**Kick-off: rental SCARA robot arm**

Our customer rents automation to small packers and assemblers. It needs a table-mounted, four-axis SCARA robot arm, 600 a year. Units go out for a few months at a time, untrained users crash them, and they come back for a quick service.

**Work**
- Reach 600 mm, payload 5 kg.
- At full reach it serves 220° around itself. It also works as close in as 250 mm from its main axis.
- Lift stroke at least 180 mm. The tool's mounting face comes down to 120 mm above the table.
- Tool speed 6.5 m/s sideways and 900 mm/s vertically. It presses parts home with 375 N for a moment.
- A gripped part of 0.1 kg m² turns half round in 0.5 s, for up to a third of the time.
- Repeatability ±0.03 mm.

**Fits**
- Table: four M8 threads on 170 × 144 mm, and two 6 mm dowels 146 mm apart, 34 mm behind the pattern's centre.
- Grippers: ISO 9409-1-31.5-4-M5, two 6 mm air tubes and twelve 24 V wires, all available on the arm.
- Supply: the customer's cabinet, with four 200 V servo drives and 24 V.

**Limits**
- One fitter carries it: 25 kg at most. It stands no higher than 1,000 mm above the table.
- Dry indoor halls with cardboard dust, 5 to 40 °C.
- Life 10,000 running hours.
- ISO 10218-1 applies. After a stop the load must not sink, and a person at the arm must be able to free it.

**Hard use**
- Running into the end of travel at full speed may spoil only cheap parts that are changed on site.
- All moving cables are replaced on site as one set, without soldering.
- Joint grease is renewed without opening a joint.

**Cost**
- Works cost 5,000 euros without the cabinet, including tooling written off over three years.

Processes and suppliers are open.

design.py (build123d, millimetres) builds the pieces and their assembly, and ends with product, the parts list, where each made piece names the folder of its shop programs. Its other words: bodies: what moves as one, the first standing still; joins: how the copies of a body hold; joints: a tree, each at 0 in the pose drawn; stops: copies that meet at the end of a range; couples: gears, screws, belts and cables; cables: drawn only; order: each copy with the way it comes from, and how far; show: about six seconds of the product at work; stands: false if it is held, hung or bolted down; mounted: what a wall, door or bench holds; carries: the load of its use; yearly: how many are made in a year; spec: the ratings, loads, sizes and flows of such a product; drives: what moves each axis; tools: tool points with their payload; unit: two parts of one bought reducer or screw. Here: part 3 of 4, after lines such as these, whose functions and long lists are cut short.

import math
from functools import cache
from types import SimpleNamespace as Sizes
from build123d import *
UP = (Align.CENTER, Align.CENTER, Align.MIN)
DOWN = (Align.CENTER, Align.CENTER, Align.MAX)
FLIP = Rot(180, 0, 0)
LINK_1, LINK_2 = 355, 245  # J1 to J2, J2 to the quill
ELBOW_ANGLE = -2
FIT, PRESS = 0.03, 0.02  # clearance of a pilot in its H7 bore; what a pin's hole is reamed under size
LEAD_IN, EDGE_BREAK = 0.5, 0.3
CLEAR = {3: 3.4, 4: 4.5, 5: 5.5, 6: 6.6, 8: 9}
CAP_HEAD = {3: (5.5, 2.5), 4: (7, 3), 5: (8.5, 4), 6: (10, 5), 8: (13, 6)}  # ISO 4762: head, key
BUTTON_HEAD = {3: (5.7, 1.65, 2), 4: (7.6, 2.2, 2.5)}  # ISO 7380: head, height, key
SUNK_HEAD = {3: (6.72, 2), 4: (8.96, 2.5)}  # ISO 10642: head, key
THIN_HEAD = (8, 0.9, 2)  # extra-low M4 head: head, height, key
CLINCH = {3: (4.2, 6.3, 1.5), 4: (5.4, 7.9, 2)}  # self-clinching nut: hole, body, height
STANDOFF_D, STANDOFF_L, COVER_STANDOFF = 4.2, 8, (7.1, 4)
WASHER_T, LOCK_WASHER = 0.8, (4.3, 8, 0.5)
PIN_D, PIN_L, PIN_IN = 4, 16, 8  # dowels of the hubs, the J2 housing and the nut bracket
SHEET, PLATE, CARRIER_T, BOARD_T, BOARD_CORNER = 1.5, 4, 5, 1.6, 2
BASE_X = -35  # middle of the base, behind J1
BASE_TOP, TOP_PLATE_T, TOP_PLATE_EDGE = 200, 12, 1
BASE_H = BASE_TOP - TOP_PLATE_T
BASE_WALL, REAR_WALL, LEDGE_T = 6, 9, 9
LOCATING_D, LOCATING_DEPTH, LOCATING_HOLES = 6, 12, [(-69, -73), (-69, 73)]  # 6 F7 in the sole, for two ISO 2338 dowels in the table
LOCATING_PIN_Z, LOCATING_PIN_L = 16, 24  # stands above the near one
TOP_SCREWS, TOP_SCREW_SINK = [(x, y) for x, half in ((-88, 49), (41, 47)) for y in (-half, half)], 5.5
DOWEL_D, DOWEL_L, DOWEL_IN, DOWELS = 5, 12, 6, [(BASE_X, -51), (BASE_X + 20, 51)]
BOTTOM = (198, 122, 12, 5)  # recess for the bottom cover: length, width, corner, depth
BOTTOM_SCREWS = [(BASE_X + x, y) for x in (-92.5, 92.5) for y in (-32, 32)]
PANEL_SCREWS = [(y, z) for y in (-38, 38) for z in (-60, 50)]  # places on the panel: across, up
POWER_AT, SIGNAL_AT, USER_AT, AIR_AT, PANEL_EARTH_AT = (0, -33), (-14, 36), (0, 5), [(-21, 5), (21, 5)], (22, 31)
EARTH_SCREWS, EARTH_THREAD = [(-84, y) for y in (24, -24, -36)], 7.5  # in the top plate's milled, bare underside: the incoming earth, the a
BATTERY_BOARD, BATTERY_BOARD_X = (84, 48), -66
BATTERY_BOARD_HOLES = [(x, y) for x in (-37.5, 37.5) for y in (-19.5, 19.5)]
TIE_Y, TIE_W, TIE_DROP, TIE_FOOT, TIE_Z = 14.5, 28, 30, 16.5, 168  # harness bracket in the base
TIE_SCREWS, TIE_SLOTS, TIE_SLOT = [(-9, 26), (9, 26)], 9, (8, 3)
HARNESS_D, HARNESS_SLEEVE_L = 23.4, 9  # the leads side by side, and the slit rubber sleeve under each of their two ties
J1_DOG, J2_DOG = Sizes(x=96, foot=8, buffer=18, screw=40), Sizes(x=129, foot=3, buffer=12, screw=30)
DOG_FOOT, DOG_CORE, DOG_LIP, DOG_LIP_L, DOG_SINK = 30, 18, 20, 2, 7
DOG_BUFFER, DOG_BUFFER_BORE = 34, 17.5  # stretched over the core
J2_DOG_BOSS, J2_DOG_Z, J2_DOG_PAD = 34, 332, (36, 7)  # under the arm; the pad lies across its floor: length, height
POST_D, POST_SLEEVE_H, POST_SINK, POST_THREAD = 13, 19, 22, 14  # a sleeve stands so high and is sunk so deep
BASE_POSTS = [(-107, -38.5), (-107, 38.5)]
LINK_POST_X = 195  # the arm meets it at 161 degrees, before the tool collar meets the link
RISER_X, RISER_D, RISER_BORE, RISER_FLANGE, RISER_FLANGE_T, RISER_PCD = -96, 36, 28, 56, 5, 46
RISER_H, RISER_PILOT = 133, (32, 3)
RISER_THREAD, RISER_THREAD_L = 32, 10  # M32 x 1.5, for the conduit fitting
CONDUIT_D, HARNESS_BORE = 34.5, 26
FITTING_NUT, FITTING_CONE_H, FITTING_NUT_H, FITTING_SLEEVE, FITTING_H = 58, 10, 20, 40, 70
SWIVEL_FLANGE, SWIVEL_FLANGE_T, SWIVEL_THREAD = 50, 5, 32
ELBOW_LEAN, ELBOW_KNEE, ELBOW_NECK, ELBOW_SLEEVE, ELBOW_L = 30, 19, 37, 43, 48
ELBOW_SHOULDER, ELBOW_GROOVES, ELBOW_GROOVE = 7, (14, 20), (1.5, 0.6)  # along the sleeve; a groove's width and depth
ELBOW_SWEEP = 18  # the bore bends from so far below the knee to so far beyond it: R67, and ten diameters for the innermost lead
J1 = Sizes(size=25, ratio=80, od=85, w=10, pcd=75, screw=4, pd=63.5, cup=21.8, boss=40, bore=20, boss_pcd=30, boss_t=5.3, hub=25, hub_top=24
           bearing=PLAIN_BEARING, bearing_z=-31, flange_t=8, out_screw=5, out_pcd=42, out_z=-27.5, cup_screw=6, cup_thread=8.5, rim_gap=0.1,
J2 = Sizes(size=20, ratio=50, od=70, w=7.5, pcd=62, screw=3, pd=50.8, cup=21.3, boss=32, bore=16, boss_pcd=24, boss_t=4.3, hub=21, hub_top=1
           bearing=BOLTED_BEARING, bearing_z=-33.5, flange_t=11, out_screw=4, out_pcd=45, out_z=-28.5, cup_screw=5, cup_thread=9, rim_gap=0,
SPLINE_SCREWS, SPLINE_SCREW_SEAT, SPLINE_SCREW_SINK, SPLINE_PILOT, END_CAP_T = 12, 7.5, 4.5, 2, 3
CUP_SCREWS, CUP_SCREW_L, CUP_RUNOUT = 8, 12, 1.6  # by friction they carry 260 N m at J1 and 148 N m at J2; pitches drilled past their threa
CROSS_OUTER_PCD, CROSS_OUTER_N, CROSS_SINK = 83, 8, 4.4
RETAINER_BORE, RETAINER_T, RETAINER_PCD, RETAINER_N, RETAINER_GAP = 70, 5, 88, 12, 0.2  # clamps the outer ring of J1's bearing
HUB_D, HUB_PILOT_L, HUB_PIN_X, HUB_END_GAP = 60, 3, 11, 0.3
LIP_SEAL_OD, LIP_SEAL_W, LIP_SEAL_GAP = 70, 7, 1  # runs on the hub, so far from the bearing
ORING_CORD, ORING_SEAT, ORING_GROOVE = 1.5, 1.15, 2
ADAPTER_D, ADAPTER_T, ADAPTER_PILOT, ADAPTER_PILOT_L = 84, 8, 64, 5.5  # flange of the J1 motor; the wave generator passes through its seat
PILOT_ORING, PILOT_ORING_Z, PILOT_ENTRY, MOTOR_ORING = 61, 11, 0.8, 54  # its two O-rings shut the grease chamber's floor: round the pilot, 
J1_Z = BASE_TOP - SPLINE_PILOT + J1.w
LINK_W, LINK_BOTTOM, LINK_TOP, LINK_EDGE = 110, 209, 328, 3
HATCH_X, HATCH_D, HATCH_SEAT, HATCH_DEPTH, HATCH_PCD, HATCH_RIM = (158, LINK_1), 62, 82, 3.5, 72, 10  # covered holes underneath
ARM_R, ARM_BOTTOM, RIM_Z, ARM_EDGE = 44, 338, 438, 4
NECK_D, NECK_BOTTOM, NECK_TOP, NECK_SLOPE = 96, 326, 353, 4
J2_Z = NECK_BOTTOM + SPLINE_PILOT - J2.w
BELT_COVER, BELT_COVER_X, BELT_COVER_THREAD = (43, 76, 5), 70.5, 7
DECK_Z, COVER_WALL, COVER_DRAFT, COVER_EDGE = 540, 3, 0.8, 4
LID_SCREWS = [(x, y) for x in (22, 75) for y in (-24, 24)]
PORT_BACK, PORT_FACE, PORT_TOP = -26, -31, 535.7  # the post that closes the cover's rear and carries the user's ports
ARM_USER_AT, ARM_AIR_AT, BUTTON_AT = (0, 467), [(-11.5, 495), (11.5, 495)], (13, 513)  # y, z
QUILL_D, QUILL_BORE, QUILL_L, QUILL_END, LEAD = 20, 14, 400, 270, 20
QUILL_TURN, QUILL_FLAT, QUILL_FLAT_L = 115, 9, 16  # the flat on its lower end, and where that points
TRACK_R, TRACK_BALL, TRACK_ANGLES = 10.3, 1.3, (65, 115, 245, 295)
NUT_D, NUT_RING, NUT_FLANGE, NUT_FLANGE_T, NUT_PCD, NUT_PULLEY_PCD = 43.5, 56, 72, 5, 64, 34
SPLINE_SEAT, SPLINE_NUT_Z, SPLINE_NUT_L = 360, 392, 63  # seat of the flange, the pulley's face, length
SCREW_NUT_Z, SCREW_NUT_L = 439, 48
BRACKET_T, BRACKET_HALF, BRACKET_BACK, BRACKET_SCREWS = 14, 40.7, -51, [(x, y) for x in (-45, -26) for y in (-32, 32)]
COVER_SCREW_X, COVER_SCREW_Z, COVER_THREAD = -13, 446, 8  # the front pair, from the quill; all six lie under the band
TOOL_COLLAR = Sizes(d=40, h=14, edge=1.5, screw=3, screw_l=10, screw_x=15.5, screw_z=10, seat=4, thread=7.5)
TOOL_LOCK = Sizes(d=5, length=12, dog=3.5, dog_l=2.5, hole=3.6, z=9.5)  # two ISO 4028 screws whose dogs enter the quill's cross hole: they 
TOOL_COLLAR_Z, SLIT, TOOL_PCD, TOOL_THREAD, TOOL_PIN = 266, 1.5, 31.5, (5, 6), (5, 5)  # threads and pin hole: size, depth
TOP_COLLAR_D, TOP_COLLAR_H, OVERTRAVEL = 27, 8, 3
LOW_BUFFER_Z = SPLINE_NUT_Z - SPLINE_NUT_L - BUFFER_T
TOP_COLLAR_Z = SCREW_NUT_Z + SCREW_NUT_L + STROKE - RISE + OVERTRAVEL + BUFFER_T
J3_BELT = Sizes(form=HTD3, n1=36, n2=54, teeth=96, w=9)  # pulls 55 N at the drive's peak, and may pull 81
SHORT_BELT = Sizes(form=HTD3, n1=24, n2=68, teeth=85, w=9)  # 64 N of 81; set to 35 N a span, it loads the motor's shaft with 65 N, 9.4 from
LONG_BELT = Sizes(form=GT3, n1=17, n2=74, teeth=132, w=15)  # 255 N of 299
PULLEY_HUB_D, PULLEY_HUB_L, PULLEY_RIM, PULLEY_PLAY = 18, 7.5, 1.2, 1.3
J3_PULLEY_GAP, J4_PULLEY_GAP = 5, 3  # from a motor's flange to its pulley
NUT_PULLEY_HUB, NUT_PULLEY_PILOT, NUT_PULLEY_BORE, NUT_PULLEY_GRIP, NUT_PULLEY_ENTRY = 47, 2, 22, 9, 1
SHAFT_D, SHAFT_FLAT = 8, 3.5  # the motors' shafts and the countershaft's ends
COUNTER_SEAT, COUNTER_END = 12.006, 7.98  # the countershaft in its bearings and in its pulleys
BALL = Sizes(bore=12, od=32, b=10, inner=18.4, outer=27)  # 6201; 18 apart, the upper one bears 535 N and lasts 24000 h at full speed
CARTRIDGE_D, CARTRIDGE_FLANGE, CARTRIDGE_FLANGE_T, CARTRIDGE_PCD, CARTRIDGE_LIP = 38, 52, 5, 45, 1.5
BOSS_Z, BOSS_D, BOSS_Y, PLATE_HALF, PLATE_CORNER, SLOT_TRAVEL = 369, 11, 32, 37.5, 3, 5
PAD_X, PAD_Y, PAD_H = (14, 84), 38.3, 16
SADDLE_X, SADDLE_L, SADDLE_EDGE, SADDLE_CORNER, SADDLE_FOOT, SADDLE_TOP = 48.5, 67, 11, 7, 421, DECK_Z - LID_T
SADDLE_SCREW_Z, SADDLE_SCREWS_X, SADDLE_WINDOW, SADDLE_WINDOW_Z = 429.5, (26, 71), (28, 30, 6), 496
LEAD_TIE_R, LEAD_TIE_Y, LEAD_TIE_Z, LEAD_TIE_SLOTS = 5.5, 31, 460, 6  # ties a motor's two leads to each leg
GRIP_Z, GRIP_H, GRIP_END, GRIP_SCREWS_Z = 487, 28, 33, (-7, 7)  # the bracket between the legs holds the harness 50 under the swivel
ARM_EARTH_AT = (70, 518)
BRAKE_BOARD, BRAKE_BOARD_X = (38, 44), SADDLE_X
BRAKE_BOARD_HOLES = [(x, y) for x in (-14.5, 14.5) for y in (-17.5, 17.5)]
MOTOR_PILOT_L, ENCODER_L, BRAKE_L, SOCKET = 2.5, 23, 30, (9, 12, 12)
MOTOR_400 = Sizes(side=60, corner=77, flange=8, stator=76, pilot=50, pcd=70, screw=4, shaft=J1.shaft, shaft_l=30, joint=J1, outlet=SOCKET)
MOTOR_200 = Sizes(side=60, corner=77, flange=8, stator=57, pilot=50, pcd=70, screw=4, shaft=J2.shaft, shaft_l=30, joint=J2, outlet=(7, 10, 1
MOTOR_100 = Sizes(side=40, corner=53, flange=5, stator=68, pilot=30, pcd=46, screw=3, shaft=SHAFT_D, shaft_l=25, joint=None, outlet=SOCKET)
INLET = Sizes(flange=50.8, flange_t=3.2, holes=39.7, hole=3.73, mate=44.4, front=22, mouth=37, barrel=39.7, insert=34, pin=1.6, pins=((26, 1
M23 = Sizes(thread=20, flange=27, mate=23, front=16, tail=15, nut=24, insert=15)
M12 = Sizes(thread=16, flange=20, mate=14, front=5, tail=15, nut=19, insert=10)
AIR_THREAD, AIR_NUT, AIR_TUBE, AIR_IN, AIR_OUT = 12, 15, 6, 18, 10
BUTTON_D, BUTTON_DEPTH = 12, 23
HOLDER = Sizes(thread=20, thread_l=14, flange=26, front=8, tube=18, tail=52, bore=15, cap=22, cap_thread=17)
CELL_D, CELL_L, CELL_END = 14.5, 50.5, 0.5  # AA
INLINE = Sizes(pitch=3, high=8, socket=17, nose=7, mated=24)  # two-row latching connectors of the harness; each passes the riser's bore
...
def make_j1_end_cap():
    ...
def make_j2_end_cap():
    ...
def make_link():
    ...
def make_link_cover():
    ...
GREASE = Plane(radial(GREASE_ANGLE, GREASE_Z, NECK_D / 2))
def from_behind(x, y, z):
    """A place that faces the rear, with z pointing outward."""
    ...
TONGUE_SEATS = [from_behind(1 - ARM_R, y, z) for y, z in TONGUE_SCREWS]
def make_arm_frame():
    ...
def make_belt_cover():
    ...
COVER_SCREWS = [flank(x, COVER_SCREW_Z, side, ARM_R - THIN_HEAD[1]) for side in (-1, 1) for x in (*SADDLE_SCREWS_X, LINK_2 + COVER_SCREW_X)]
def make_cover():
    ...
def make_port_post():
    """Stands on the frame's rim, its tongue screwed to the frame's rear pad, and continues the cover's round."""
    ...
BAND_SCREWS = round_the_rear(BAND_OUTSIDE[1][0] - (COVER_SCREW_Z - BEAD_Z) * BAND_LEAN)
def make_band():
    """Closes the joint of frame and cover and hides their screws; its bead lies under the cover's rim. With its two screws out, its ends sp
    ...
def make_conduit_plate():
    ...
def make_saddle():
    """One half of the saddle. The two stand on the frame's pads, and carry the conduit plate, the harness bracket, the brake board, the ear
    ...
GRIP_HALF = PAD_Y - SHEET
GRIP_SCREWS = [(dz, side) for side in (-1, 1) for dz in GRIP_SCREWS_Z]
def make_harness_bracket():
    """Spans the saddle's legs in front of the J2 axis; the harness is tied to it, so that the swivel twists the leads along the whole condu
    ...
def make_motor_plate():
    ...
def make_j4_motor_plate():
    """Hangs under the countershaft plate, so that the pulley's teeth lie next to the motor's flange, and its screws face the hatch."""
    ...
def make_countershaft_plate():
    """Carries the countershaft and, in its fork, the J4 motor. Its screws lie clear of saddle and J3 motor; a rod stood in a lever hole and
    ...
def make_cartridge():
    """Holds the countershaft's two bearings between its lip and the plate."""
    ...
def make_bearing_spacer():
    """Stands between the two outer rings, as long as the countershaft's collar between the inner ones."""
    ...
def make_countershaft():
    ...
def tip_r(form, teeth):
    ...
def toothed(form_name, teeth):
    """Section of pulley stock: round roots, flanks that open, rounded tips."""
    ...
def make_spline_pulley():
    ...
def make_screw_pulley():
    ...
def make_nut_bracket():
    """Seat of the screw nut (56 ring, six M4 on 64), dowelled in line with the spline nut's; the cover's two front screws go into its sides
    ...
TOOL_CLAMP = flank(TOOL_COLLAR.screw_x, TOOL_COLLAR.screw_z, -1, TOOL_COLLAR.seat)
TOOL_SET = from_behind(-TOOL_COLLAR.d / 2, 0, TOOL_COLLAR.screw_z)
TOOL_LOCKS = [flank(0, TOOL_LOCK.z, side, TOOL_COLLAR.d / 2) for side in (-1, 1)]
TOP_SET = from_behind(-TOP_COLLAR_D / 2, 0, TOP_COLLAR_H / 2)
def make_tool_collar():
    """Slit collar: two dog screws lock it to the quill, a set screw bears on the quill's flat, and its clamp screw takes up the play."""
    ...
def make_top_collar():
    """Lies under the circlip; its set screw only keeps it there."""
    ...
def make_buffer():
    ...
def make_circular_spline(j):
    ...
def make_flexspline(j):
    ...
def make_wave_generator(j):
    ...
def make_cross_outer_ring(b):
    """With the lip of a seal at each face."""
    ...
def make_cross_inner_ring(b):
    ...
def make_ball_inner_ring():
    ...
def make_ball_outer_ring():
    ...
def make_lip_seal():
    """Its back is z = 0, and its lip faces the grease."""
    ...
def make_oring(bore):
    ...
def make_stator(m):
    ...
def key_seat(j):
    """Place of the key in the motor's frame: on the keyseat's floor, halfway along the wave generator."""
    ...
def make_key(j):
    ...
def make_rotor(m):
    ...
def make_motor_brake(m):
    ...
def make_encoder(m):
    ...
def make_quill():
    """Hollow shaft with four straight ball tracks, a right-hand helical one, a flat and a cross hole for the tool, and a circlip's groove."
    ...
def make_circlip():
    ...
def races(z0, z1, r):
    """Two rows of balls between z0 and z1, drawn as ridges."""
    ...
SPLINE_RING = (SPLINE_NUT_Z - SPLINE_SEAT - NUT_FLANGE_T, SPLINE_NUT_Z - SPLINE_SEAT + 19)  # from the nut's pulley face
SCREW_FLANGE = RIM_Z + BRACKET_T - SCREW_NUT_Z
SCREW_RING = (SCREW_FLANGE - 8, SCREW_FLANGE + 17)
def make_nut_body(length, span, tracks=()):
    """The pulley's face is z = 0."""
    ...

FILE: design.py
def make_nut_ring(span, flange):
    r, bore = (NUT_RING - FIT) / 2, NUT_D / 2 + 0.05
    with BuildPart() as outer:
        revolve(half_section((bore, span[0]), *races(*span, bore), (bore, span[1]), (r, span[1]), (r, span[0])), Axis.Z)
        with BuildSketch(Plane.XY.offset(flange)):
            Circle(NUT_FLANGE / 2)
            Circle(r - 1, mode=Mode.SUBTRACT)
            with Locations(*NUT_HOLES):
                Circle(CLEAR[4] / 2, mode=Mode.SUBTRACT)
        extrude(amount=NUT_FLANGE_T)
    return outer.part


def belt_point(belt, s, h):
    """The point that lies s along the pitch line from behind the small pulley, and h outside it."""
    r1, r2, c, half = pitch_r(belt.form, belt.n1), pitch_r(belt.form, belt.n2), centres(belt), belt.teeth * belt.form.pitch / 2
    a, s = math.asin((r2 - r1) / c), (s + half) % (2 * half) - half
    way, s = math.copysign(1, s), abs(s)
    if s < r1 * (math.pi / 2 - a):
        return -(r1 + h) * math.cos(s / r1), way * (r1 + h) * math.sin(s / r1)
    if half - s < r2 * (math.pi / 2 + a):
        return c + (r2 + h) * math.cos((half - s) / r2), way * (r2 + h) * math.sin((half - s) / r2)
    s -= r1 * (math.pi / 2 - a)
    return s * math.cos(a) - (r1 + h) * math.sin(a), way * (s * math.sin(a) + (r1 + h) * math.cos(a))


def make_belt(belt):
    form = belt.form
    r1, r2, c = pitch_r(form, belt.n1) + form.back, pitch_r(form, belt.n2) + form.back, centres(belt)
    a = math.asin((r2 - r1) / c)
    (x1, y1), (x2, y2) = (-r1 * math.sin(a), r1 * math.cos(a)), (c - r2 * math.sin(a), r2 * math.cos(a))
    tooth = [(-u, depth) for u, depth in form.tooth[::-1]] + form.tooth
    teeth = Wire.make_polygon([belt_point(belt, k * form.pitch + u, -form.land - depth) for k in range(belt.teeth) for u, depth in tooth])
    with BuildPart() as part:
        with BuildLine() as back:
            Line((x1, y1), (x2, y2))
            ThreePointArc((x2, y2), (c + r2, 0), (x2, -y2))
            Line((x2, -y2), (x1, -y1))
            ThreePointArc((x1, -y1), (-r1, 0), (x1, y1))
        extrude(Face(back.wire(), [teeth]), belt.w, dir=(0, 0, 1))
    return part.part


def grub_holes(depth):
    """Axes of a pulley's two set screws, so far under its end: one bears on the shaft's flat, the other square to it."""
    return [Rot(0, 0, a) * Pos(0, 0, -depth) * Rot(0, 90, 0) for a in (0, 90)]


def make_pulley(belt):
    """A belt's small pulley, flanged, hub upward: the hub's end is z = 0."""
    face = belt.w + PULLEY_PLAY
    with BuildPart() as pulley:
        Cylinder(PULLEY_HUB_D / 2, PULLEY_HUB_L, align=DOWN)
        with Locations((0, 0, -PULLEY_HUB_L), (0, 0, -PULLEY_HUB_L - PULLEY_RIM - face)):
            Cylinder(tip_r(belt.form, belt.n1) + 2, PULLEY_RIM, align=DOWN)
        extrude(Pos(0, 0, -PULLEY_HUB_L - PULLEY_RIM) * toothed(belt.form.name, belt.n1), face, dir=(0, 0, -1))
        Hole(SHAFT_D / 2)
        with Locations(*grub_holes(PULLEY_HUB_L / 2)):
            Cylinder(4 / 2, PULLEY_HUB_D, align=UP, mode=Mode.SUBTRACT)
    return pulley.part


LARGE_PULLEY_L, LARGE_PULLEY_R = SHORT_BELT.w + PULLEY_PLAY, tip_r(SHORT_BELT.form, SHORT_BELT.n2)


def make_large_pulley():
    """Without hub or flanges, so that the belt slides on; its upper face is z = 0."""
    with BuildPart() as pulley:
        extrude(toothed(SHORT_BELT.form.name, SHORT_BELT.n2), LARGE_PULLEY_L, dir=(0, 0, -1))
        Hole(SHAFT_D / 2)
        with Locations(*grub_holes(LARGE_PULLEY_L / 2)):
            Cylinder(4 / 2, LARGE_PULLEY_R + 1, align=UP, mode=Mode.SUBTRACT)
    return pulley.part


def set_screws(name):
    depth, d = LARGE_PULLEY_L / 2 if name == "large" else PULLEY_HUB_L / 2, COUNTER_END if name in ("large", "small") else SHAFT_D
    return [PULLEYS[name] * at * Pos(0, 0, tip + 4) for at, tip in zip(grub_holes(depth), (SHAFT_FLAT, d / 2))]


# ================================================================ bought: conduit fittings and panel parts; the panel's front is z = 0
def make_base_fitting():
    r, bore = FITTING_SLEEVE / 2, HARNESS_BORE / 2
    with BuildPart() as fitting:
        with BuildSketch(Plane.XY.offset(FITTING_CONE_H)) as nut:
            RegularPolygon(FITTING_NUT / 2 + 1, 8)
            fillet(nut.vertices(), 8)
        extrude(amount=FITTING_NUT_H)
        chamfer(fitting.edges().filter_by(Plane.XY), 1.5)
        revolve(half_section((0, -RISER_THREAD_L), (RISER_THREAD / 2, -RISER_THREAD_L, 1), (RISER_THREAD / 2, 0), (r, 0), (FITTING_NUT / 2 - 3.5, FITTING_CONE_H), (r, FITTING_CONE_H + 1),
                             (r, FITTING_H, 0.8), (0, FITTING_H)), Axis.Z)
        Hole(bore)
    return fitting.part


def make_swivel_flange():
    with BuildPart() as flange:
        revolve(half_section((HARNESS_BORE / 2, -9), (SWIVEL_THREAD / 2, -9, 0.8), (SWIVEL_THREAD / 2, 0), (SWIVEL_FLANGE / 2, 0), (SWIVEL_FLANGE / 2, SWIVEL_FLANGE_T, 1.2), (16.1, SWIVEL_FLANGE_T),
                             (16.1, 3.1), (17.6, 3.1), (17.6, 0.9), (HARNESS_BORE / 2, 0.9)), Axis.Z)
    return flange.part


ELBOW_AXIS = Pos(0, 0, ELBOW_KNEE) * Rot(0, -ELBOW_LEAN, 0)


def make_swivel_elbow():
    """Mitred outside, with a swept bore."""
    mitre = Plane(Pos(0, 0, ELBOW_KNEE) * Rot(0, -ELBOW_LEAN / 2, 0))
    with BuildPart() as neck:
        revolve(half_section((0, 1), (17.5, 1), (17.5, 3), (16, 3), (16, SWIVEL_FLANGE_T + 0.1), (ELBOW_NECK / 2, SWIVEL_FLANGE_T + 0.1), (ELBOW_NECK / 2, 30), (0, 30)), Axis.Z)
        split(bisect_by=mitre, keep=Keep.BOTTOM)
    with BuildPart(mode=Mode.PRIVATE) as sleeve:
        r, (wide, deep) = ELBOW_SLEEVE / 2, ELBOW_GROOVE
        grooves = [corner for z in ELBOW_GROOVES for corner in ((r, z), (r - deep, z), (r - deep, z + wide), (r, z + wide))]
        revolve(half_section((0, -10), (ELBOW_NECK / 2, -10), (ELBOW_NECK / 2, ELBOW_SHOULDER - 1.5), (r, ELBOW_SHOULDER), *grooves, (r, ELBOW_L, 0.8), (0, ELBOW_L)), Axis.Z)
    with BuildPart() as elbow:
        with Locations(ELBOW_AXIS):
            add(sleeve.part)
        split(bisect_by=mitre, keep=Keep.TOP)
        add(neck.part)
        with BuildLine():
            start, end, mouth = (0, 0, ELBOW_KNEE - ELBOW_SWEEP), *[(ELBOW_AXIS * Pos(0, 0, z)).position for z in (ELBOW_SWEEP, ELBOW_L + 1)]
            Line((0, 0, 0), start)
            TangentArc(start, end, tangent=(0, 0, 1))
            Line(end, mouth)
        with BuildSketch():
            Circle(HARNESS_BORE / 2)
        sweep(mode=Mode.SUBTRACT)
    return elbow.part


def make_harness_sleeve():
    """Slit, so that it opens round the finished harness."""
    with BuildPart() as sleeve:
        Cylinder(TIE_Y, HARNESS_SLEEVE_L)
        Hole(HARNESS_D / 2)
        Box(0.5, TIE_Y, HARNESS_SLEEVE_L, align=(Align.CENTER, Align.MAX, Align.CENTER), mode=Mode.SUBTRACT)
    return sleeve.part


def inline_nose(ways, play):
    """The keyed section in which plug and socket meet."""
    with BuildSketch(Plane.XY.offset(INLINE.socket)) as outline:
        Rectangle(ways * INLINE.pitch / 2 - play, 2 * INLINE.pitch - play)
        chamfer(outline.vertices().group_by(Axis.Y)[0], 1)
    return outline.sketch


def make_inline_socket(ways):
    """The live half; its lead enters at z = 0."""
    with BuildPart() as socket:
        Box(ways * INLINE.pitch / 2 + 2, INLINE.high, INLINE.socket, align=UP)
        extrude(inline_nose(ways, 0), -INLINE.nose, mode=Mode.SUBTRACT)
        with Locations((0, INLINE.high / 2, INLINE.socket - 2)):  # catch
            Box(3, 1, 2, align=(Align.CENTER, Align.MIN, Align.MAX))
    return socket.part


def make_inline_plug(ways):
    """Drawn as mated; its latch hooks behind the socket's catch."""
    top, hook = INLINE.high / 2, INLINE.socket - 4.1
    with BuildPart() as plug:
        extrude(inline_nose(ways, 0.2), 0.2 - INLINE.nose)
        with Locations((0, 0, INLINE.socket)):
            Box(ways * INLINE.pitch / 2 + 2, INLINE.high, INLINE.mated - INLINE.socket, align=UP)
        with BuildSketch(Plane.YZ):
            Polygon((top, INLINE.socket + 3), (top, INLINE.socket + 2), (top + 1.1, INLINE.socket + 2), (top + 1.1, hook), (top + 0.6, hook), (top + 1.1, hook - 1.5), (top + 2, hook - 1.5),
                    (top + 2, INLINE.mated), (top + 1.1, INLINE.mated), (top + 1.1, INLINE.socket + 3), align=None)
        extrude(amount=1.5, both=True)
    return plug.part


def make_nut(thread, across_flats, height):
    with BuildPart() as nut:
        extrude(hexagon(across_flats, 0), height)
        Hole(thread / 2)
    return nut.part


def make_socket_shell(c):
    with BuildPart() as shell:
        revolve(half_section((c.insert / 2, -c.tail), (c.thread / 2, -c.tail, LEAD_IN), (c.thread / 2, 0), (c.flange / 2, 0), (c.flange / 2, 3, LEAD_IN), (c.mate / 2, 3), (c.mate / 2, c.front, 0.4),
                             (c.insert / 2 + 1, c.front), (c.insert / 2 + 1, -4), (c.insert / 2, -4)), Axis.Z)
    return shell.part


def make_rear_socket_shell(c, wall):
    """Put in from inside, with its nut outside, so that it comes off on its lead."""
    r, back = c.thread / 2, -wall
    with BuildPart() as shell:
        revolve(half_section((c.insert / 2, -c.tail), (c.mate / 2, -c.tail, LEAD_IN), (c.mate / 2, back - 3), (c.flange / 2, back - 3, LEAD_IN), (c.flange / 2, back), (r, back), (r, c.front, 0.4),
                             (c.insert / 2 + 1, c.front), (c.insert / 2 + 1, -4), (c.insert / 2, -4)), Axis.Z)
    return shell.part


def make_socket_insert(c, pins):
    with BuildPart() as insert:
        with Locations((0, 0, -c.tail - 3)):
            Cylinder(c.insert / 2, c.tail + c.front + 2, align=UP)
        with Locations((0, 0, c.front - 1)):
            with Locations(*ring(0.72 * c.insert, pins * 2 // 3), *ring(0.3 * c.insert, pins - pins * 2 // 3)):
                Hole(c.insert / 28, 7)
            with Locations((0, c.insert / 2)):  # keyway
                Box(1, 1.2, 12, mode=Mode.SUBTRACT)
    return insert.part


def make_inlet_shell():
    c = INLET
    with BuildPart() as shell:
        with BuildSketch():
            RectangleRounded(c.flange, c.flange, 4)
            Circle(c.mouth / 2, mode=Mode.SUBTRACT)
            with Locations(*INLET_HOLES):
                Circle(c.hole / 2, mode=Mode.SUBTRACT)
        extrude(amount=c.flange_t)
        revolve(half_section((c.insert / 2, -M23.tail), (c.barrel / 2, -M23.tail, LEAD_IN), (c.barrel / 2, 0), (c.mate / 2, 0), (c.mate / 2, c.front, LEAD_IN), (c.mouth / 2, c.front), (c.mouth / 2, c.flange_t),
                             (c.insert / 2, c.flange_t)), Axis.Z)
        with Locations((0, c.mouth / 2, c.front)):  # key
            Box(2, 3, c.front - c.flange_t, align=DOWN)
    return shell.part


def make_inlet_insert():
    """Pins, since the live side is the cable's."""
    c = INLET
    with BuildPart() as insert:
        with Locations((0, 0, c.flange_t)):
            Cylinder(c.insert / 2, c.flange_t + M23.tail + 3, align=DOWN)
            with Locations(*[at for pcd, count in c.pins for at in ring(pcd, count)]):
                Cylinder(c.pin / 2, c.front - c.flange_t - 5, align=UP)
    return insert.part


def make_cell_holder():
    h, floor = HOLDER, CELL_END - CELL_L
    with BuildPart() as holder:
        revolve(half_section((0, -h.tail), (h.tube / 2, -h.tail, LEAD_IN), (h.tube / 2, -h.thread_l), (h.thread / 2, -h.thread_l, LEAD_IN), (h.thread / 2, 0), (h.flange / 2, 0), (h.flange / 2, 3, LEAD_IN), (h.cap / 2, 3),
                             (h.cap / 2, h.front), (h.cap_thread / 2, h.front), (h.cap_thread / 2, 0), (h.bore / 2, 0), (h.bore / 2, floor), (0, floor)), Axis.Z)
    return holder.part


def make_cell_cap():
    h = HOLDER
    with BuildPart() as cap:
        revolve(half_section((0, CELL_END), (h.cap_thread / 2, CELL_END, LEAD_IN), (h.cap_thread / 2, h.front), (h.cap / 2, h.front), (h.cap / 2, h.front + 5, 1), (0, h.front + 5)), Axis.Z)
        with Locations((0, 0, h.front + 5)):  # coin slot
            Box(h.cap, 2, 2, align=DOWN, mode=Mode.SUBTRACT)
    return cap.part


def make_cell():
    with BuildPart() as cell:
        revolve(half_section((0, 0), (CELL_D / 2, 0, 0.3), (CELL_D / 2, CELL_L - 1, 0.3), (2.5, CELL_L - 1), (2.5, CELL_L), (0, CELL_L)), Axis.Z)
    return cell.part


def make_air_union():
    with BuildPart() as union:
        revolve(half_section((2, -4), (AIR_TUBE / 2, -4), (AIR_TUBE / 2, -AIR_IN), (5, -AIR_IN), (5, 3 - AIR_IN), (AIR_THREAD / 2, 3 - AIR_IN, LEAD_IN), (AIR_THREAD / 2, AIR_OUT - 3), (4, AIR_OUT - 3), (4, AIR_OUT - 1.5),
                             (5.5, AIR_OUT - 1.5), (5.5, AIR_OUT), (AIR_TUBE / 2, AIR_OUT), (AIR_TUBE / 2, -3), (2, -3)), Axis.Z)
        add(make_nut(AIR_THREAD - 1, AIR_NUT, 4))
    return union.part


def make_brake_button():
    with BuildPart() as button:
        revolve(half_section((0, 5 - BUTTON_DEPTH), (5, 5 - BUTTON_DEPTH), (5, -12), (BUTTON_D / 2, -12), (BUTTON_D / 2, 0), (7, 0), (7, 1.5, 0.8), (4.6, 1.5), (4.6, 1), (4.5, 1), (4.5, 1.8), (0, 1.8)), Axis.Z)
        with Locations((-2.5, 0, -BUTTON_DEPTH), (2.5, 0, -BUTTON_DEPTH)):
            Box(0.5, 2.2, 5, align=UP)
    return button.part


TERMINAL_T, TERMINAL_L = 0.8, 17


def make_ring_terminal():
    with BuildPart() as terminal:
        with BuildSketch():
            Circle(4)
            Rectangle(8, 2.8, align=(Align.MIN, Align.CENTER))
            Circle(4.3 / 2, mode=Mode.SUBTRACT)
        extrude(amount=TERMINAL_T)
        with BuildSketch(Plane.YZ.offset(7)):
            with Locations((0, 2.2)):
                Circle(2.15)
        extrude(amount=TERMINAL_L - 7)
    return terminal.part

def make_cable_tie(r, back, slots):
    """Round a bundle of that radius, through two slots and behind their sheet."""
    with BuildPart() as tie:
        with BuildSketch(Plane.XY.offset(-1.8)):
            for t, mode in ((1, Mode.ADD), (0, Mode.SUBTRACT)):
                x = slots - TIE_SLOT[1] / 2 + t
                with BuildLine():
                    ThreePointArc((-x, math.sqrt((r + t) ** 2 - x * x)), (0, -r - t), (x, math.sqrt((r + t) ** 2 - x * x)))
                    Polyline((x, math.sqrt((r + t) ** 2 - x * x)), (x, back + t), (-x, back + t), (-x, math.sqrt((r + t) ** 2 - x * x)))
                make_face(mode=mode)
        extrude(amount=3.6)
    return tie.part


# ================================================================ bought: fasteners
def shank(d, length):
    return [(0, -length), (0.38 * d, -length), (d / 2, 0.12 * d - length)]


@cache
def make_cap_screw(d, length):
    head, key = CAP_HEAD[d]
    with BuildPart() as screw:
        revolve(half_section(*shank(d, length), (d / 2, 0), (head / 2, 0), (head / 2, d, 0.1 * d), (0, d)), Axis.Z)
        extrude(hexagon(key, d), -0.55 * d, mode=Mode.SUBTRACT)
    return screw.part


@cache
def make_button_screw(d, length):
    head, high, key = BUTTON_HEAD[d]
    with BuildPart() as screw:
        with BuildSketch(Plane.XZ):
            with BuildLine():
                Polyline((0.65 * key, high), (0, high), *shank(d, length), (d / 2, 0), (head / 2, 0), (head / 2, 0.15 * high))
                RadiusArc((head / 2, 0.15 * high), (0.65 * key, high), -0.6 * head)
            make_face()
        revolve(axis=Axis.Z)
        extrude(hexagon(key, high), -0.65 * high, mode=Mode.SUBTRACT)
    return screw.part


@cache
def make_sunk_screw(d, length):
    head, key = SUNK_HEAD[d]
    with BuildPart() as screw:
        revolve(half_section(*shank(d, length), (d / 2, (d - head) / 2), (head / 2, 0), (0, 0)), Axis.Z)
        extrude(hexagon(key, 0), -0.44 * d, mode=Mode.SUBTRACT)
    return screw.part


@cache
def make_thin_screw(length):
    head, high, key = THIN_HEAD
    with BuildPart() as screw:
        revolve(half_section(*shank(4, length), (4 / 2, 0), (head / 2, 0), (head / 2, high, 0.3), (0, high)), Axis.Z)
        extrude(hexagon(key, high), -2.5, mode=Mode.SUBTRACT)
    return screw.part


@cache
def make_set_screw(d, length):
    with BuildPart() as screw:
        revolve(half_section(*shank(d, length), (d / 2, 0), (0, 0)), Axis.Z)
        extrude(hexagon(d / 2, 0), -0.4 * length, mode=Mode.SUBTRACT)
    return screw.part


def make_dog_screw():
    s = TOOL_LOCK
    root = s.dog_l - s.length
    with BuildPart() as screw:
        revolve(half_section((0, -s.length), (s.dog / 2, -s.length, 0.2), (s.dog / 2, root), (s.d / 2, root + (s.d - s.dog) / 2), (s.d / 2, 0), (0, 0)), Axis.Z)
        extrude(hexagon(s.d / 2, 0), -3, mode=Mode.SUBTRACT)
    return screw.part


@cache
def make_pin(d, length):
    with BuildPart() as pin:
        revolve(half_section((0, 0), (d / 2, 0, 0.1 * d), (d / 2, length, 0.1 * d), (0, length)), Axis.Z)
    return pin.part


@cache
def make_sleeve(bore, d, length):
    with BuildPart() as sleeve:
        Cylinder(d / 2, length, align=UP)
        Hole(bore / 2)
    return sleeve.part


@cache
def make_clinch_nut(d):
    hole, body, high = CLINCH[d]
    with BuildPart() as nut:
        revolve(half_section((d / 2, -0.9), (hole / 2, -0.9), (hole / 2, 0), (body / 2, 0), (body / 2, high), (d / 2, high)), Axis.Z)
    return nut.part


# ================================================================ places
ARM = Location((LINK_1, 0, 0), (0, 0, ELBOW_ANGLE))
J1_AT = Pos(0, 0, J1_Z) * FLIP
J2_AT, J2_OUT = ARM * Pos(0, 0, J2_Z), Pos(LINK_1, 0, J2_Z)
BACKWARD = Rot(0, 0, 180)
J1_MOTOR, J2_MOTOR = J1_AT * Pos(0, 0, J1.motor_z) * BACKWARD, J2_AT * Pos(0, 0, J2.motor_z)
J2_STATOR = J2_MOTOR * Rot(0, 0, -90)  # its flying lead leaves at the near side
J3_MOTOR, J4_MOTOR = ARM * Pos(J3_X, 0, J3_PLATE_TOP) * BACKWARD, ARM * Pos(J4_X, 0, BOSS_Z)
COUNTER = ARM * Pos(COUNTER_X, 0, CARRIER_TOP)
QUILL = ARM * Pos(LINK_2, 0, 0)
TURNED = QUILL * Rot(0, 0, QUILL_TURN)
SPLINE_NUT, SCREW_NUT = TURNED * Pos(0, 0, SPLINE_NUT_Z) * FLIP, QUILL * Pos(0, 0, SCREW_NUT_Z)
PULLEYS = {"J3": J3_MOTOR * Pos(0, 0, -J3_PULLEY_GAP - pulley_length(J3_BELT)) * FLIP, "J4": J4_MOTOR * Pos(0, 0, -J4_PULLEY_GAP - pulley_length(SHORT_BELT)) * FLIP,
           "large": COUNTER * Pos(0, 0, COUNTER_SHOULDERS[0]), "small": COUNTER * Pos(0, 0, COUNTER_TOP)}
TOOL_AT, TOP_AT = TURNED * Pos(0, 0, TOOL_COLLAR_Z) * BACKWARD, TURNED * Pos(0, 0, TOP_COLLAR_Z)
J1_DOG_AT, J2_DOG_AT = Pos(J1_DOG.x, 0, LINK_BOTTOM) * FLIP, ARM * Pos(J2_DOG.x, 0, J2_DOG_Z) * FLIP
GREASE_PLUGS = [ARM * Location(GREASE), J1_GREASE, J2_AT * J2_OUTLET, J1_AT * J1_OUTLET]
RISER = Pos(RISER_X, 0, BASE_TOP)
HARNESS_TIES = [at * Rot(0, 0, -90) for at in (Pos(RISER_X, 0, TIE_Z), ARM * Pos(0, 0, GRIP_Z))]
POSTS = [*[Pos(x, y, BASE_TOP) for x, y in BASE_POSTS], Pos(LINK_POST_X, 0, LINK_TOP)]
PANEL_IN, PANEL_OUT = Location(PANEL), Location(PANEL) * Pos(0, 0, SHEET)
BOTTOM_Z = BOTTOM[3] - SHEET
BATTERY_AT = Pos(BATTERY_BOARD_X, 0, BOTTOM_Z + STANDOFF_L)
BRAKE_AT = ARM * Pos(BRAKE_BOARD_X, 0, SADDLE_TOP - STANDOFF_L) * FLIP
INLET_AT, M23_AT = PANEL_OUT * Pos(*POWER_AT), PANEL_OUT * Pos(*SIGNAL_AT)
PORT_WALL = PORT_BACK - PORT_FACE
USER_PORT, ARM_USER_PORT = PANEL_OUT * Pos(*USER_AT), ARM * from_behind(PORT_FACE, *ARM_USER_AT)
AIR_PORTS = [*[(PANEL_OUT * Pos(*at), SHEET) for at in AIR_AT], *[(ARM * from_behind(PORT_FACE, *at), PORT_WALL) for at in ARM_AIR_AT]]  # place, wall
STUDS = [PANEL_OUT * Pos(*PANEL_EARTH_AT) * Rot(0, 0, 90) * FLIP, ARM * flank(*ARM_EARTH_AT, 1, PAD_Y) * FLIP * BACKWARD]
TERMINALS = [*[at * Pos(0, 0, SHEET) for at in STUDS], *facing(EARTH_SCREWS, BASE_H - LOCK_WASHER[2])]
BUTTON = ARM * from_behind(PORT_FACE, *BUTTON_AT)
SADDLE_SIDES = [(x, side) for side in (-1, 1) for x in SADDLE_SCREWS_X]


def under_grip(lay, z):
    """Where a lead of the harness hangs in the second arm."""
    return Vector(-lay[0], lay[1], z).rotate(Axis.Z, -ELBOW_ANGLE)


# The J2 motor's flying lead rises beside its encoder and slants up to the harness; their connector lies on that slant, above the frame's rim and behind the saddle
J2_SLANT = [under_grip(OUTER_LAY[7], GRIP_Z - 12.5), Vector(0, -(MOTOR_200.side + MOTOR_200.outlet[0]) / 2, GRIP_Z - 41.5)]
J2_INLINE = Location(Plane((J2_SLANT[0] + J2_SLANT[1]) / 2, x_dir=(J2_SLANT[1] - J2_SLANT[0]).cross(Vector(0, 0, 1)), z_dir=J2_SLANT[1] - J2_SLANT[0])) * Pos(0, 0, -INLINE.mated / 2)
INLINES = {name: Location(Plane((INLINE_X, *at), x_dir=(0, 1, 0), z_dir=(1, 0, 0))) for name, at in INLINE_AT.items()}
MOTOR_INLINES = [INLINES["J2"], INLINES["J3"], INLINES["J4"], ARM * J2_INLINE]


def spread(frame, places, z=0, turn=Rot()):
    return [frame * Pos(x, y, z) * turn for x, y in places]


if __name__ == "__main__":
    cap, button = make_cap_screw, make_button_screw
    lip_seal = make_lip_seal()
    small_rotor, small_stator, small_encoder, large_encoder = make_rotor(MOTOR_100), make_stator(MOTOR_100), make_encoder(MOTOR_100), make_encoder(MOTOR_400)
    assembly = Compound(children=[
        # base
        Pos() * make_base(),  # Base-1
        Pos(*LOCATING_HOLES[0], LOCATING_PIN_Z) * make_pin(LOCATING_D, LOCATING_PIN_L),  # Locating pin-1
        *[Pos(x, y, BASE_H - DOWEL_IN) * make_pin(DOWEL_D, DOWEL_L) for x, y in DOWELS],  # Dowel
        Pos() * make_top_plate(),  # Top plate-1
        *[Pos(x, y, BASE_TOP - TOP_SCREW_SINK) * cap(5, 16) for x, y in TOP_SCREWS],  # Top plate screw
        *[at * make_post_sleeve() for at in POSTS],  # Post sleeve
        *[at * Pos(0, 0, POST_SLEEVE_H) * cap(8, 55) for at in POSTS],  # Post screw
        J1_DOG_AT * make_stop_dog(),  # Stop dog-1
        J1_DOG_AT * Pos(0, 0, J1_DOG.foot) * make_sleeve(DOG_BUFFER_BORE, DOG_BUFFER, J1_DOG.buffer),  # Dog buffer-1
        J1_DOG_AT * Pos(0, 0, dog_length(J1_DOG) - DOG_SINK) * cap(8, J1_DOG.screw),  # Dog screw-1
        J2_DOG_AT * make_j2_dog(),  # J2 dog-1
        J2_DOG_AT * Pos(0, 0, J2_DOG.foot) * make_sleeve(DOG_BUFFER_BORE, DOG_BUFFER, J2_DOG.buffer),  # J2 dog buffer-1
        J2_DOG_AT * Pos(0, 0, dog_length(J2_DOG) - DOG_SINK) * cap(8, J2_DOG.screw),  # J2 dog screw-1
        RISER * make_riser(),  # Riser-1
        *[at * button(4, 12) for at in spread(RISER, RISER_HOLES, RISER_FLANGE_T)],  # Riser screw
        RISER * Pos(0, 0, RISER_H) * make_base_fitting(),  # Base fitting-1
        HARNESS_TIES[0] * Pos(0, 0, BASE_H - TIE_Z) * make_tie_bracket(),  # Tie bracket-1
        *[at * cap(3, 6) for at in facing(TIE_THREADS, BASE_H - SHEET)],  # Tie bracket screw
        *[at * make_harness_sleeve() for at in HARNESS_TIES],  # Harness sleeve
        *[at * make_cable_tie(TIE_Y, TIE_Y + SHEET, TIE_SLOTS) for at in HARNESS_TIES],  # Cable tie
        *[at * make_inline_socket(INLINE_WAYS["Motor"]) for at in MOTOR_INLINES],  # Motor lead socket
        *[at * make_inline_plug(INLINE_WAYS["Motor"]) for at in MOTOR_INLINES],  # Motor lead plug
        INLINES["brake"] * make_inline_socket(INLINE_WAYS["Brake"]),  # Brake lead socket-1
        INLINES["brake"] * make_inline_plug(INLINE_WAYS["Brake"]),  # Brake lead plug-1
        INLINES["user"] * make_inline_socket(INLINE_WAYS["User"]),  # User lead socket-1
        INLINES["user"] * make_inline_plug(INLINE_WAYS["User"]),  # User lead plug-1
        Pos(BASE_X, 0, BOTTOM_Z) * make_bottom_cover(),  # Bottom cover-1
        *[at * button(4, 8) for at in facing(BOTTOM_SCREWS, BOTTOM_Z)],  # Bottom screw
        *[at * make_sleeve(3, STANDOFF_D, STANDOFF_L) for board, holes in ((BATTERY_AT, BATTERY_BOARD_HOLES), (BRAKE_AT, BRAKE_BOARD_HOLES)) for at in spread(board, holes, -STANDOFF_L)],  # Standoff
        BATTERY_AT * make_battery_board(),  # Battery board-1
        *[at * cap(3, 6) for board, holes in ((BATTERY_AT, BATTERY_BOARD_HOLES), (BRAKE_AT, BRAKE_BOARD_HOLES)) for at in spread(board, holes, BOARD_T)],  # Board screw
        PANEL_IN * make_rear_panel(),  # Rear panel-1
        *[at * button(4, 8) for at in spread(PANEL_OUT, PANEL_SCREWS)],  # Panel screw
        INLET_AT * make_inlet_shell(),  # Power socket-1
        INLET_AT * make_inlet_insert(),  # Power insert-1
        *[at * button(3, 8) for at in spread(PANEL_OUT, INLET_SCREWS, INLET.flange_t)],  # Power socket screw
        *[at * make_clinch_nut(3) for at in spread(PANEL_IN, INLET_SCREWS, 0, FLIP)],  # Panel nut
        M23_AT * make_socket_shell(M23),  # Signal socket-1
        M23_AT * make_socket_insert(M23, 17),  # Signal insert-1
        *[at * Pos(0, 0, -wall) * FLIP * make_nut(M23.thread, M23.nut, 3) for at, wall in ((M23_AT, SHEET), (CELL_AT, BASE_WALL))],  # Socket nut
        CELL_AT * make_cell_holder(),  # Cell holder-1
        CELL_AT * Pos(0, 0, CELL_END - CELL_L) * make_cell(),  # Backup cell-1
        CELL_AT * make_cell_cap(),  # Cell cap-1
        USER_PORT * make_socket_shell(M12),  # User socket-1
        USER_PORT * make_socket_insert(M12, 12),  # User insert-1
        ARM_USER_PORT * make_rear_socket_shell(M12, PORT_WALL),  # Arm user socket-1
        ARM_USER_PORT * make_socket_insert(M12, 12),  # Arm user insert-1
        *[at * make_nut(M12.thread, M12.nut, 2.8) for at in (USER_PORT * Pos(0, 0, -SHEET) * FLIP, ARM_USER_PORT)],  # User nut
        *[at * make_air_union() for at, _ in AIR_PORTS],  # Air union
        *[at * Pos(0, 0, -wall) * FLIP * make_nut(AIR_THREAD, AIR_NUT, 2.5) for at, wall in AIR_PORTS],  # Air nut
        *[at * make_pin(4, 12) for at in STUDS],  # Earth stud
        *[at * make_ring_terminal() for at in TERMINALS],  # Earth terminal
        *[at * make_sleeve(*LOCK_WASHER) for at in [on_top * Pos(0, 0, TERMINAL_T) for on_top in TERMINALS] + facing(EARTH_SCREWS, BASE_H)],  # Earth washer
        *[at * Pos(0, 0, TERMINAL_T + LOCK_WASHER[2]) * make_nut(4, 7, 3.2) for at in TERMINALS[:2]],  # Earth nut
        *[at * Pos(0, 0, TERMINAL_T + LOCK_WASHER[2]) * cap(4, 8) for at in TERMINALS[2:]],  # Earth screw
        # J1
        J1_AT * make_j1_housing(),  # J1 housing-1
        J1_AT * make_circular_spline(J1),  # J1 circular spline-1
        J1_AT * make_flexspline(J1),  # J1 flexspline-1
        J1_AT * BACKWARD * make_wave_generator(J1),  # J1 wave generator-1
        J1_AT * make_j1_hub(),  # J1 hub-1
        *[at * cap(J1.cup_screw, CUP_SCREW_L) for at in spread(J1_AT, cup_holes(J1), J1.boss_t - J1.cup)],  # J1 cup screw
        *[at * cap(4, 25) for at in facing(J1_THROUGH_HOLES, BASE_H + SPLINE_SCREW_SINK)],  # J1 spline screw
        *[at * cap(4, 20) for at in spread(J1_AT, J1_HOLDING_HOLES, J1.w)],  # J1 holding screw
        J1_AT * Pos(0, 0, J1.bearing_z) * FLIP * make_cross_outer_ring(J1.bearing),  # J1 bearing outer ring-1
        J1_AT * Pos(0, 0, J1.bearing_z) * FLIP * make_cross_inner_ring(J1.bearing),  # J1 bearing inner ring-1
        Pos(0, 0, J1_PAD_Z) * make_j1_retainer(),  # J1 retainer-1
        *[at * make_sunk_screw(3, 12) for at in spread(Pos(0, 0, J1_PAD_Z), RETAINER_HOLES, RETAINER_T)],  # J1 bearing screw
        *[at * cap(J1.out_screw, 30) for at in spread(J1_AT, out_holes(J1), J1.out_z)],  # J1 output screw
        *[at * Pos(HUB_PIN_X, 0, hub_end(j) + PIN_IN) * FLIP * make_pin(PIN_D, PIN_L) for at, j in ((J1_AT, J1), (J2_OUT, J2))],  # Hub pin
        *[at * Pos(0, 0, j.bearing_z + LIP_SEAL_GAP) * lip_seal for at, j in ((J1_AT, J1), (J2_AT, J2))],  # Lip seal
        J1_AT * Pos(0, 0, J1.w - SPLINE_PILOT - ORING_SEAT / 2) * make_oring(J1.od),  # J1 O-ring-1
        Pos(0, 0, BASE_H - ADAPTER_T) * make_motor_flange(),  # Motor flange-1
        Pos(0, 0, BASE_H - ADAPTER_T + PILOT_ORING_Z) * make_oring(PILOT_ORING),  # Pilot O-ring-1
        Pos(0, 0, BASE_H - ADAPTER_T + ORING_SEAT / 2) * make_oring(MOTOR_ORING),  # Motor O-ring-1
        *[at * cap(4, 16) for at in facing(ADAPTER_HOLES, BASE_H - ADAPTER_T)],  # Motor flange screw
        J1_MOTOR * make_stator(MOTOR_400),  # J1 stator-1
        J1_MOTOR * make_rotor(MOTOR_400),  # J1 rotor-1
        J1_MOTOR * Pos(0, 0, MOTOR_400.stator) * large_encoder,  # J1 encoder-1
        J1_MOTOR * key_seat(J1) * make_key(J1),  # J1 key-1
        J1_AT * make_j1_end_cap(),  # J1 end cap-1
        J1_AT * Pos(0, 0, -cap_depth(J1) - END_CAP_T) * FLIP * cap(5, 12),  # J1 end screw-1
        *[at * cap(4, 14) for at in spread(J1_MOTOR, motor_holes(MOTOR_400), MOTOR_400.flange)],  # J1 motor screw
        *[at * cap(4, 16) for at in spread(J2_MOTOR, motor_holes(MOTOR_200), MOTOR_200.flange)],  # J2 motor screw
        # first link
        Pos() * make_link(),  # Link-1
        *[Pos(x, 0, LINK_BOTTOM + HATCH_DEPTH - SHEET) * make_link_cover() for x in HATCH_X],  # Link cover
        *[at * button(3, 8) for x in HATCH_X for at in spread(Pos(x, 0, LINK_BOTTOM), HATCH_HOLES, HATCH_DEPTH - SHEET, FLIP)],  # Link cover screw
        # J2
        J2_AT * make_j2_housing(),  # J2 housing-1
        ARM * Pos(*J2_PIN_AT, NECK_BOTTOM - PIN_IN) * make_pin(PIN_D, PIN_L),  # Housing pin-1
        J2_AT * make_circular_spline(J2),  # J2 circular spline-1
        J2_OUT * make_flexspline(J2),  # J2 flexspline-1
        J2_AT * make_wave_generator(J2),  # J2 wave generator-1
        J2_OUT * make_j2_hub(),  # J2 hub-1
        *[at * cap(J2.cup_screw, CUP_SCREW_L) for at in spread(J2_OUT, cup_holes(J2), J2.boss_t - J2.cup)],  # J2 cup screw
        *[at * cap(3, 16) for at in spread(J2_AT, ring(J2.pcd, SPLINE_SCREWS), 0, FLIP)],  # J2 spline screw
        *[at * cap(4, 60) for at in spread(J2_AT, CROSS_OUTER_HOLES, J2.bearing_z - J2.bearing.b + CROSS_SINK, FLIP)],  # J2 bearing screw
        J2_AT * Pos(0, 0, J2.bearing_z) * FLIP * make_cross_outer_ring(J2.bearing),  # Bearing outer ring-1
        J2_OUT * Pos(0, 0, J2.bearing_z) * FLIP * make_cross_inner_ring(J2.bearing),  # Bearing inner ring-1
        *[at * cap(J2.out_screw, 12) for at in spread(J2_OUT, out_holes(J2), J2.out_z)],  # J2 hub screw
        *[at * cap(J2.out_screw, 20) for at in spread(Pos(LINK_1, 0, 0), out_holes(J2), J2_SCREW_Z, FLIP)],  # J2 output screw
        J2_AT * Pos(0, 0, J2.w - SPLINE_PILOT - ORING_SEAT / 2) * make_oring(J2.od),  # J2 O-ring-1
        J2_STATOR * make_stator(MOTOR_200),  # J2 stator-1
        J2_MOTOR * make_rotor(MOTOR_200),  # J2 rotor-1
        J2_MOTOR * Pos(0, 0, MOTOR_200.stator) * large_encoder,  # J2 encoder-1
        J2_MOTOR * key_seat(J2) * make_key(J2),  # J2 key-1
        J2_AT * make_j2_end_cap(),  # J2 end cap-1
        J2_AT * Pos(0, 0, -cap_depth(J2) - END_CAP_T) * FLIP * cap(4, 12),  # J2 end screw-1
        # second arm
        ARM * make_arm_frame(),  # Arm frame-1
        *[at * Pos(0, 0, -0.2) * make_set_screw(5, 6) for at in GREASE_PLUGS],  # Grease plug
        ARM * Pos(BELT_COVER_X, 0, ARM_BOTTOM - SHEET) * make_belt_cover(),  # Belt cover-1
        *[at * button(3, 6) for at in spread(ARM, BELT_COVER_SCREWS, ARM_BOTTOM - SHEET, FLIP)],  # Belt cover screw
        ARM * make_cover(),  # Cover-1
        *[ARM * at * make_thin_screw(8) for at in COVER_SCREWS + BAND_SCREWS],  # Cover screw
        ARM * make_band(),  # Band-1
        ARM * make_port_post(),  # Port post-1
        *[ARM * at * make_sunk_screw(4, 16) for at in TONGUE_SEATS],  # Port post screw
        *[ARM * Location((SADDLE_X, 0, 0), (0, 0, turn)) * make_saddle() for turn in (0, 180)],  # Saddle
        *[ARM * flank(x, SADDLE_SCREW_Z, side) * make_sunk_screw(4, 12) for x, side in SADDLE_SIDES],  # Saddle screw
        *[ARM * flank(x, SADDLE_SCREW_Z, side, PAD_Y - SHEET) * FLIP * make_clinch_nut(4) for x, side in SADDLE_SIDES],  # Saddle nut
        *[ARM * flank(x, COVER_SCREW_Z, side, PAD_Y - SHEET) * make_sleeve(4, *COVER_STANDOFF) for x, side in SADDLE_SIDES],  # Cover standoff
        ARM * Pos(0, 0, GRIP_Z) * make_harness_bracket(),  # Harness bracket-1
        *[ARM * flank(SADDLE_SCREWS_X[0], GRIP_Z + dz, side, GRIP_HALF - SHEET) * FLIP * make_clinch_nut(4) for dz, side in GRIP_SCREWS],  # Harness bracket nut
        *[ARM * flank(SADDLE_SCREWS_X[0], GRIP_Z + dz, side, PAD_Y) * make_thin_screw(8) for dz, side in GRIP_SCREWS],  # Harness bracket screw
        *[ARM * Location((SADDLE_X, 0, LEAD_TIE_Z), (0, 0, turn)) * Pos(0, LEAD_TIE_Y, 0) * Rot(0, 90, 0) * make_cable_tie(LEAD_TIE_R, PAD_Y - LEAD_TIE_Y, LEAD_TIE_SLOTS) for turn in (0, 180)],  # Lead tie
        *[at * make_clinch_nut(3) for at in spread(ARM, LID_SCREWS, SADDLE_TOP - SHEET, FLIP)],  # Deck nut
        BRAKE_AT * make_brake_board(),  # Brake board-1
        BUTTON * make_brake_button(),  # Brake button-1
        BUTTON * Pos(0, 0, -PORT_WALL) * FLIP * make_nut(BUTTON_D, 14, 3),  # Button nut-1
        ARM * Pos(0, 0, SADDLE_TOP) * make_conduit_plate(),  # Conduit plate-1
        *[at * button(3, 8) for at in spread(ARM, LID_SCREWS, DECK_Z)],  # Deck screw
        ARM * Pos(0, 0, DECK_Z) * make_swivel_flange(),  # Swivel flange-1
        ARM * Pos(0, 0, SADDLE_TOP) * FLIP * make_nut(SWIVEL_THREAD, 36, 4),  # Swivel nut-1
        Pos(LINK_1, 0, DECK_Z) * make_swivel_elbow(),  # Swivel elbow-1
        # J3 and J4
        J3_MOTOR * small_stator,  # J3 stator-1
        J3_MOTOR * small_rotor,  # J3 rotor-1
        J3_MOTOR * Pos(0, 0, MOTOR_100.stator) * make_motor_brake(MOTOR_100),  # J3 brake-1
        J3_MOTOR * Pos(0, 0, MOTOR_100.stator + BRAKE_L) * BACKWARD * small_encoder,  # J3 encoder-1
        J4_MOTOR * small_stator,  # J4 stator-1
        J4_MOTOR * small_rotor,  # J4 rotor-1
        J4_MOTOR * Pos(0, 0, MOTOR_100.stator) * make_motor_brake(MOTOR_100),  # J4 brake-1
        J4_MOTOR * Pos(0, 0, MOTOR_100.stator + BRAKE_L) * small_encoder,  # J4 encoder-1
        J3_MOTOR * Pos(0, 0, -PLATE) * make_motor_plate(),  # Motor plate-1
        J4_MOTOR * Pos(0, 0, -PLATE) * make_j4_motor_plate(),  # J4 motor plate-1
        *[at * cap(3, 8) for motor in (J3_MOTOR, J4_MOTOR) for at in spread(motor, motor_holes(MOTOR_100), MOTOR_100.flange)],  # Small motor screw
        *[at * make_sleeve(4.3, 9, WASHER_T) for holes, z in ((J3_HOLES, J3_PLATE_TOP), (CARRIER_HOLES, CARRIER_TOP), (J4_HOLES, BOSS_Z - PLATE - WASHER_T)) for at in spread(ARM, holes, z)],  # Plate washer
        *[at * cap(4, 14) for holes, z in ((J3_HOLES, J3_PLATE_TOP), (CARRIER_HOLES, CARRIER_TOP)) for at in spread(ARM, holes, z + WASHER_T)],  # Plate screw
        *[at * cap(4, 10) for at in spread(ARM, J4_HOLES, BOSS_Z - PLATE - WASHER_T, FLIP)],  # J4 plate screw
        ARM * Pos(0, 0, BOSS_Z) * make_countershaft_plate(),  # Countershaft plate-1
        COUNTER * make_cartridge(),  # Cartridge-1
        *[at * cap(3, 10) for at in spread(COUNTER, CARTRIDGE_HOLES, CARTRIDGE_FLANGE_T)],  # Cartridge screw
        COUNTER * make_countershaft(),  # Countershaft-1
        *[COUNTER * Pos(0, 0, z) * make_ball_inner_ring() for z in COUNTER_BEARINGS],  # Ball inner ring
        *[COUNTER * Pos(0, 0, z) * make_ball_outer_ring() for z in COUNTER_BEARINGS],  # Ball outer ring
        COUNTER * Pos(0, 0, BALL.b) * make_bearing_spacer(),  # Bearing spacer-1

        PULLEYS["J3"] * make_pulley(J3_BELT),  # J3 motor pulley-1
        PULLEYS["J4"] * make_pulley(SHORT_BELT),  # J4 motor pulley-1
        PULLEYS["large"] * make_large_pulley(),  # Large counter pulley-1
        PULLEYS["small"] * make_pulley(LONG_BELT),  # Small counter pulley-1
        *[at * make_set_screw(4, 4) for pulley in PULLEYS for at in set_screws(pulley)],  # Set screw
        ARM * Pos(J3_X, 0, J3_PLATE_TOP - J3_PULLEY_GAP - PULLEY_RIM - PULLEY_PLAY / 2 - J3_BELT.w) * make_belt(J3_BELT),  # J3 belt-1
        ARM * Pos(J4_X, 0, CARRIER_TOP + COUNTER_LOW + PULLEY_PLAY / 2) * make_belt(SHORT_BELT),  # Short belt-1
        COUNTER * Pos(0, 0, COUNTER_SHOULDERS[1] + PULLEY_RIM + PULLEY_PLAY / 2) * make_belt(LONG_BELT),  # Long belt-1
        QUILL * Pos(0, 0, SPLINE_NUT_Z) * FLIP * make_nut_ring(SPLINE_RING, SPLINE_RING[0]),  # Spline ring-1
        SPLINE_NUT * make_nut_body(SPLINE_NUT_L, SPLINE_RING, TRACK_ANGLES),  # Spline nut-1
        SPLINE_NUT * FLIP * make_spline_pulley(),  # Spline pulley-1
        SCREW_NUT * make_nut_ring(SCREW_RING, SCREW_FLANGE),  # Screw ring-1
        SCREW_NUT * make_nut_body(SCREW_NUT_L, SCREW_RING),  # Screw nut-1
        SCREW_NUT * FLIP * make_screw_pulley(),  # Screw pulley-1
        *[at * cap(4, 12) for z in (SPLINE_SEAT, RIM_Z + BRACKET_T) for at in spread(QUILL, NUT_HOLES, z + NUT_FLANGE_T)],  # Ring screw
        *[at * cap(5, 16) for nut in (SPLINE_NUT, SCREW_NUT) for at in spread(nut * FLIP, NUT_PULLEY_HOLES, NUT_PULLEY_GRIP)],  # Pulley screw
        QUILL * Pos(0, 0, RIM_Z) * make_nut_bracket(),  # Nut bracket-1
        *[at * make_pin(PIN_D, PIN_L) for at in spread(ARM, BRACKET_PIN_HOLES, RIM_Z - PIN_IN)],  # Bracket pin
        *[at * cap(4, 25) for at in spread(ARM, BRACKET_HOLES, RIM_Z + BRACKET_T)],  # Bracket screw
        TURNED * Pos(0, 0, QUILL_END) * make_quill(),  # Quill-1
        TOOL_AT * make_tool_collar(),  # Tool collar-1
        TOOL_AT * TOOL_CLAMP * cap(TOOL_COLLAR.screw, TOOL_COLLAR.screw_l),  # Tool collar screw-1
        TOOL_AT * TOOL_SET * Pos(0, 0, QUILL_FLAT + 10 - TOOL_COLLAR.d / 2) * make_set_screw(4, 10),  # Tool set screw-1
        *[TOOL_AT * at * Pos(0, 0, TOOL_LOCK.length - TOOL_LOCK.dog_l - (TOOL_COLLAR.d - QUILL_D) / 2) * make_dog_screw() for at in TOOL_LOCKS],  # Tool lock screw
        TOP_AT * make_top_collar(),  # Top collar-1
        TOP_AT * TOP_SET * Pos(0, 0, 4 - (TOP_COLLAR_D - QUILL_D) / 2) * make_set_screw(3, 4),  # Top collar screw-1
        TOP_AT * Pos(0, 0, TOP_COLLAR_H) * make_circlip(),  # Circlip-1
        *[QUILL * Pos(0, 0, z) * make_buffer() for z in (LOW_BUFFER_Z, SCREW_NUT_Z + SCREW_NUT_L)],  # Buffer
    ])


# ================================================================ product
WHITE, BLACK, STEEL, ZINC = "#d9d9d6 paint", "#1b1b19 plastic", "bright steel", "zinc steel"
CAST, ALU, SHEET_ALU, SHEET_STEEL, C45 = "aluminium A356", "aluminium 6061-T6", "aluminium 5052-H32", "steel DC01", "steel C45"


def made(material, finish, **more):
    return {"material": material, "finish": finish, **more}


def bought(name, material, finish, grams, *threads):
    return {"bought": name, "material": material, "finish": finish, "grams": grams, **({"threads": list(threads)} if threads else {})}
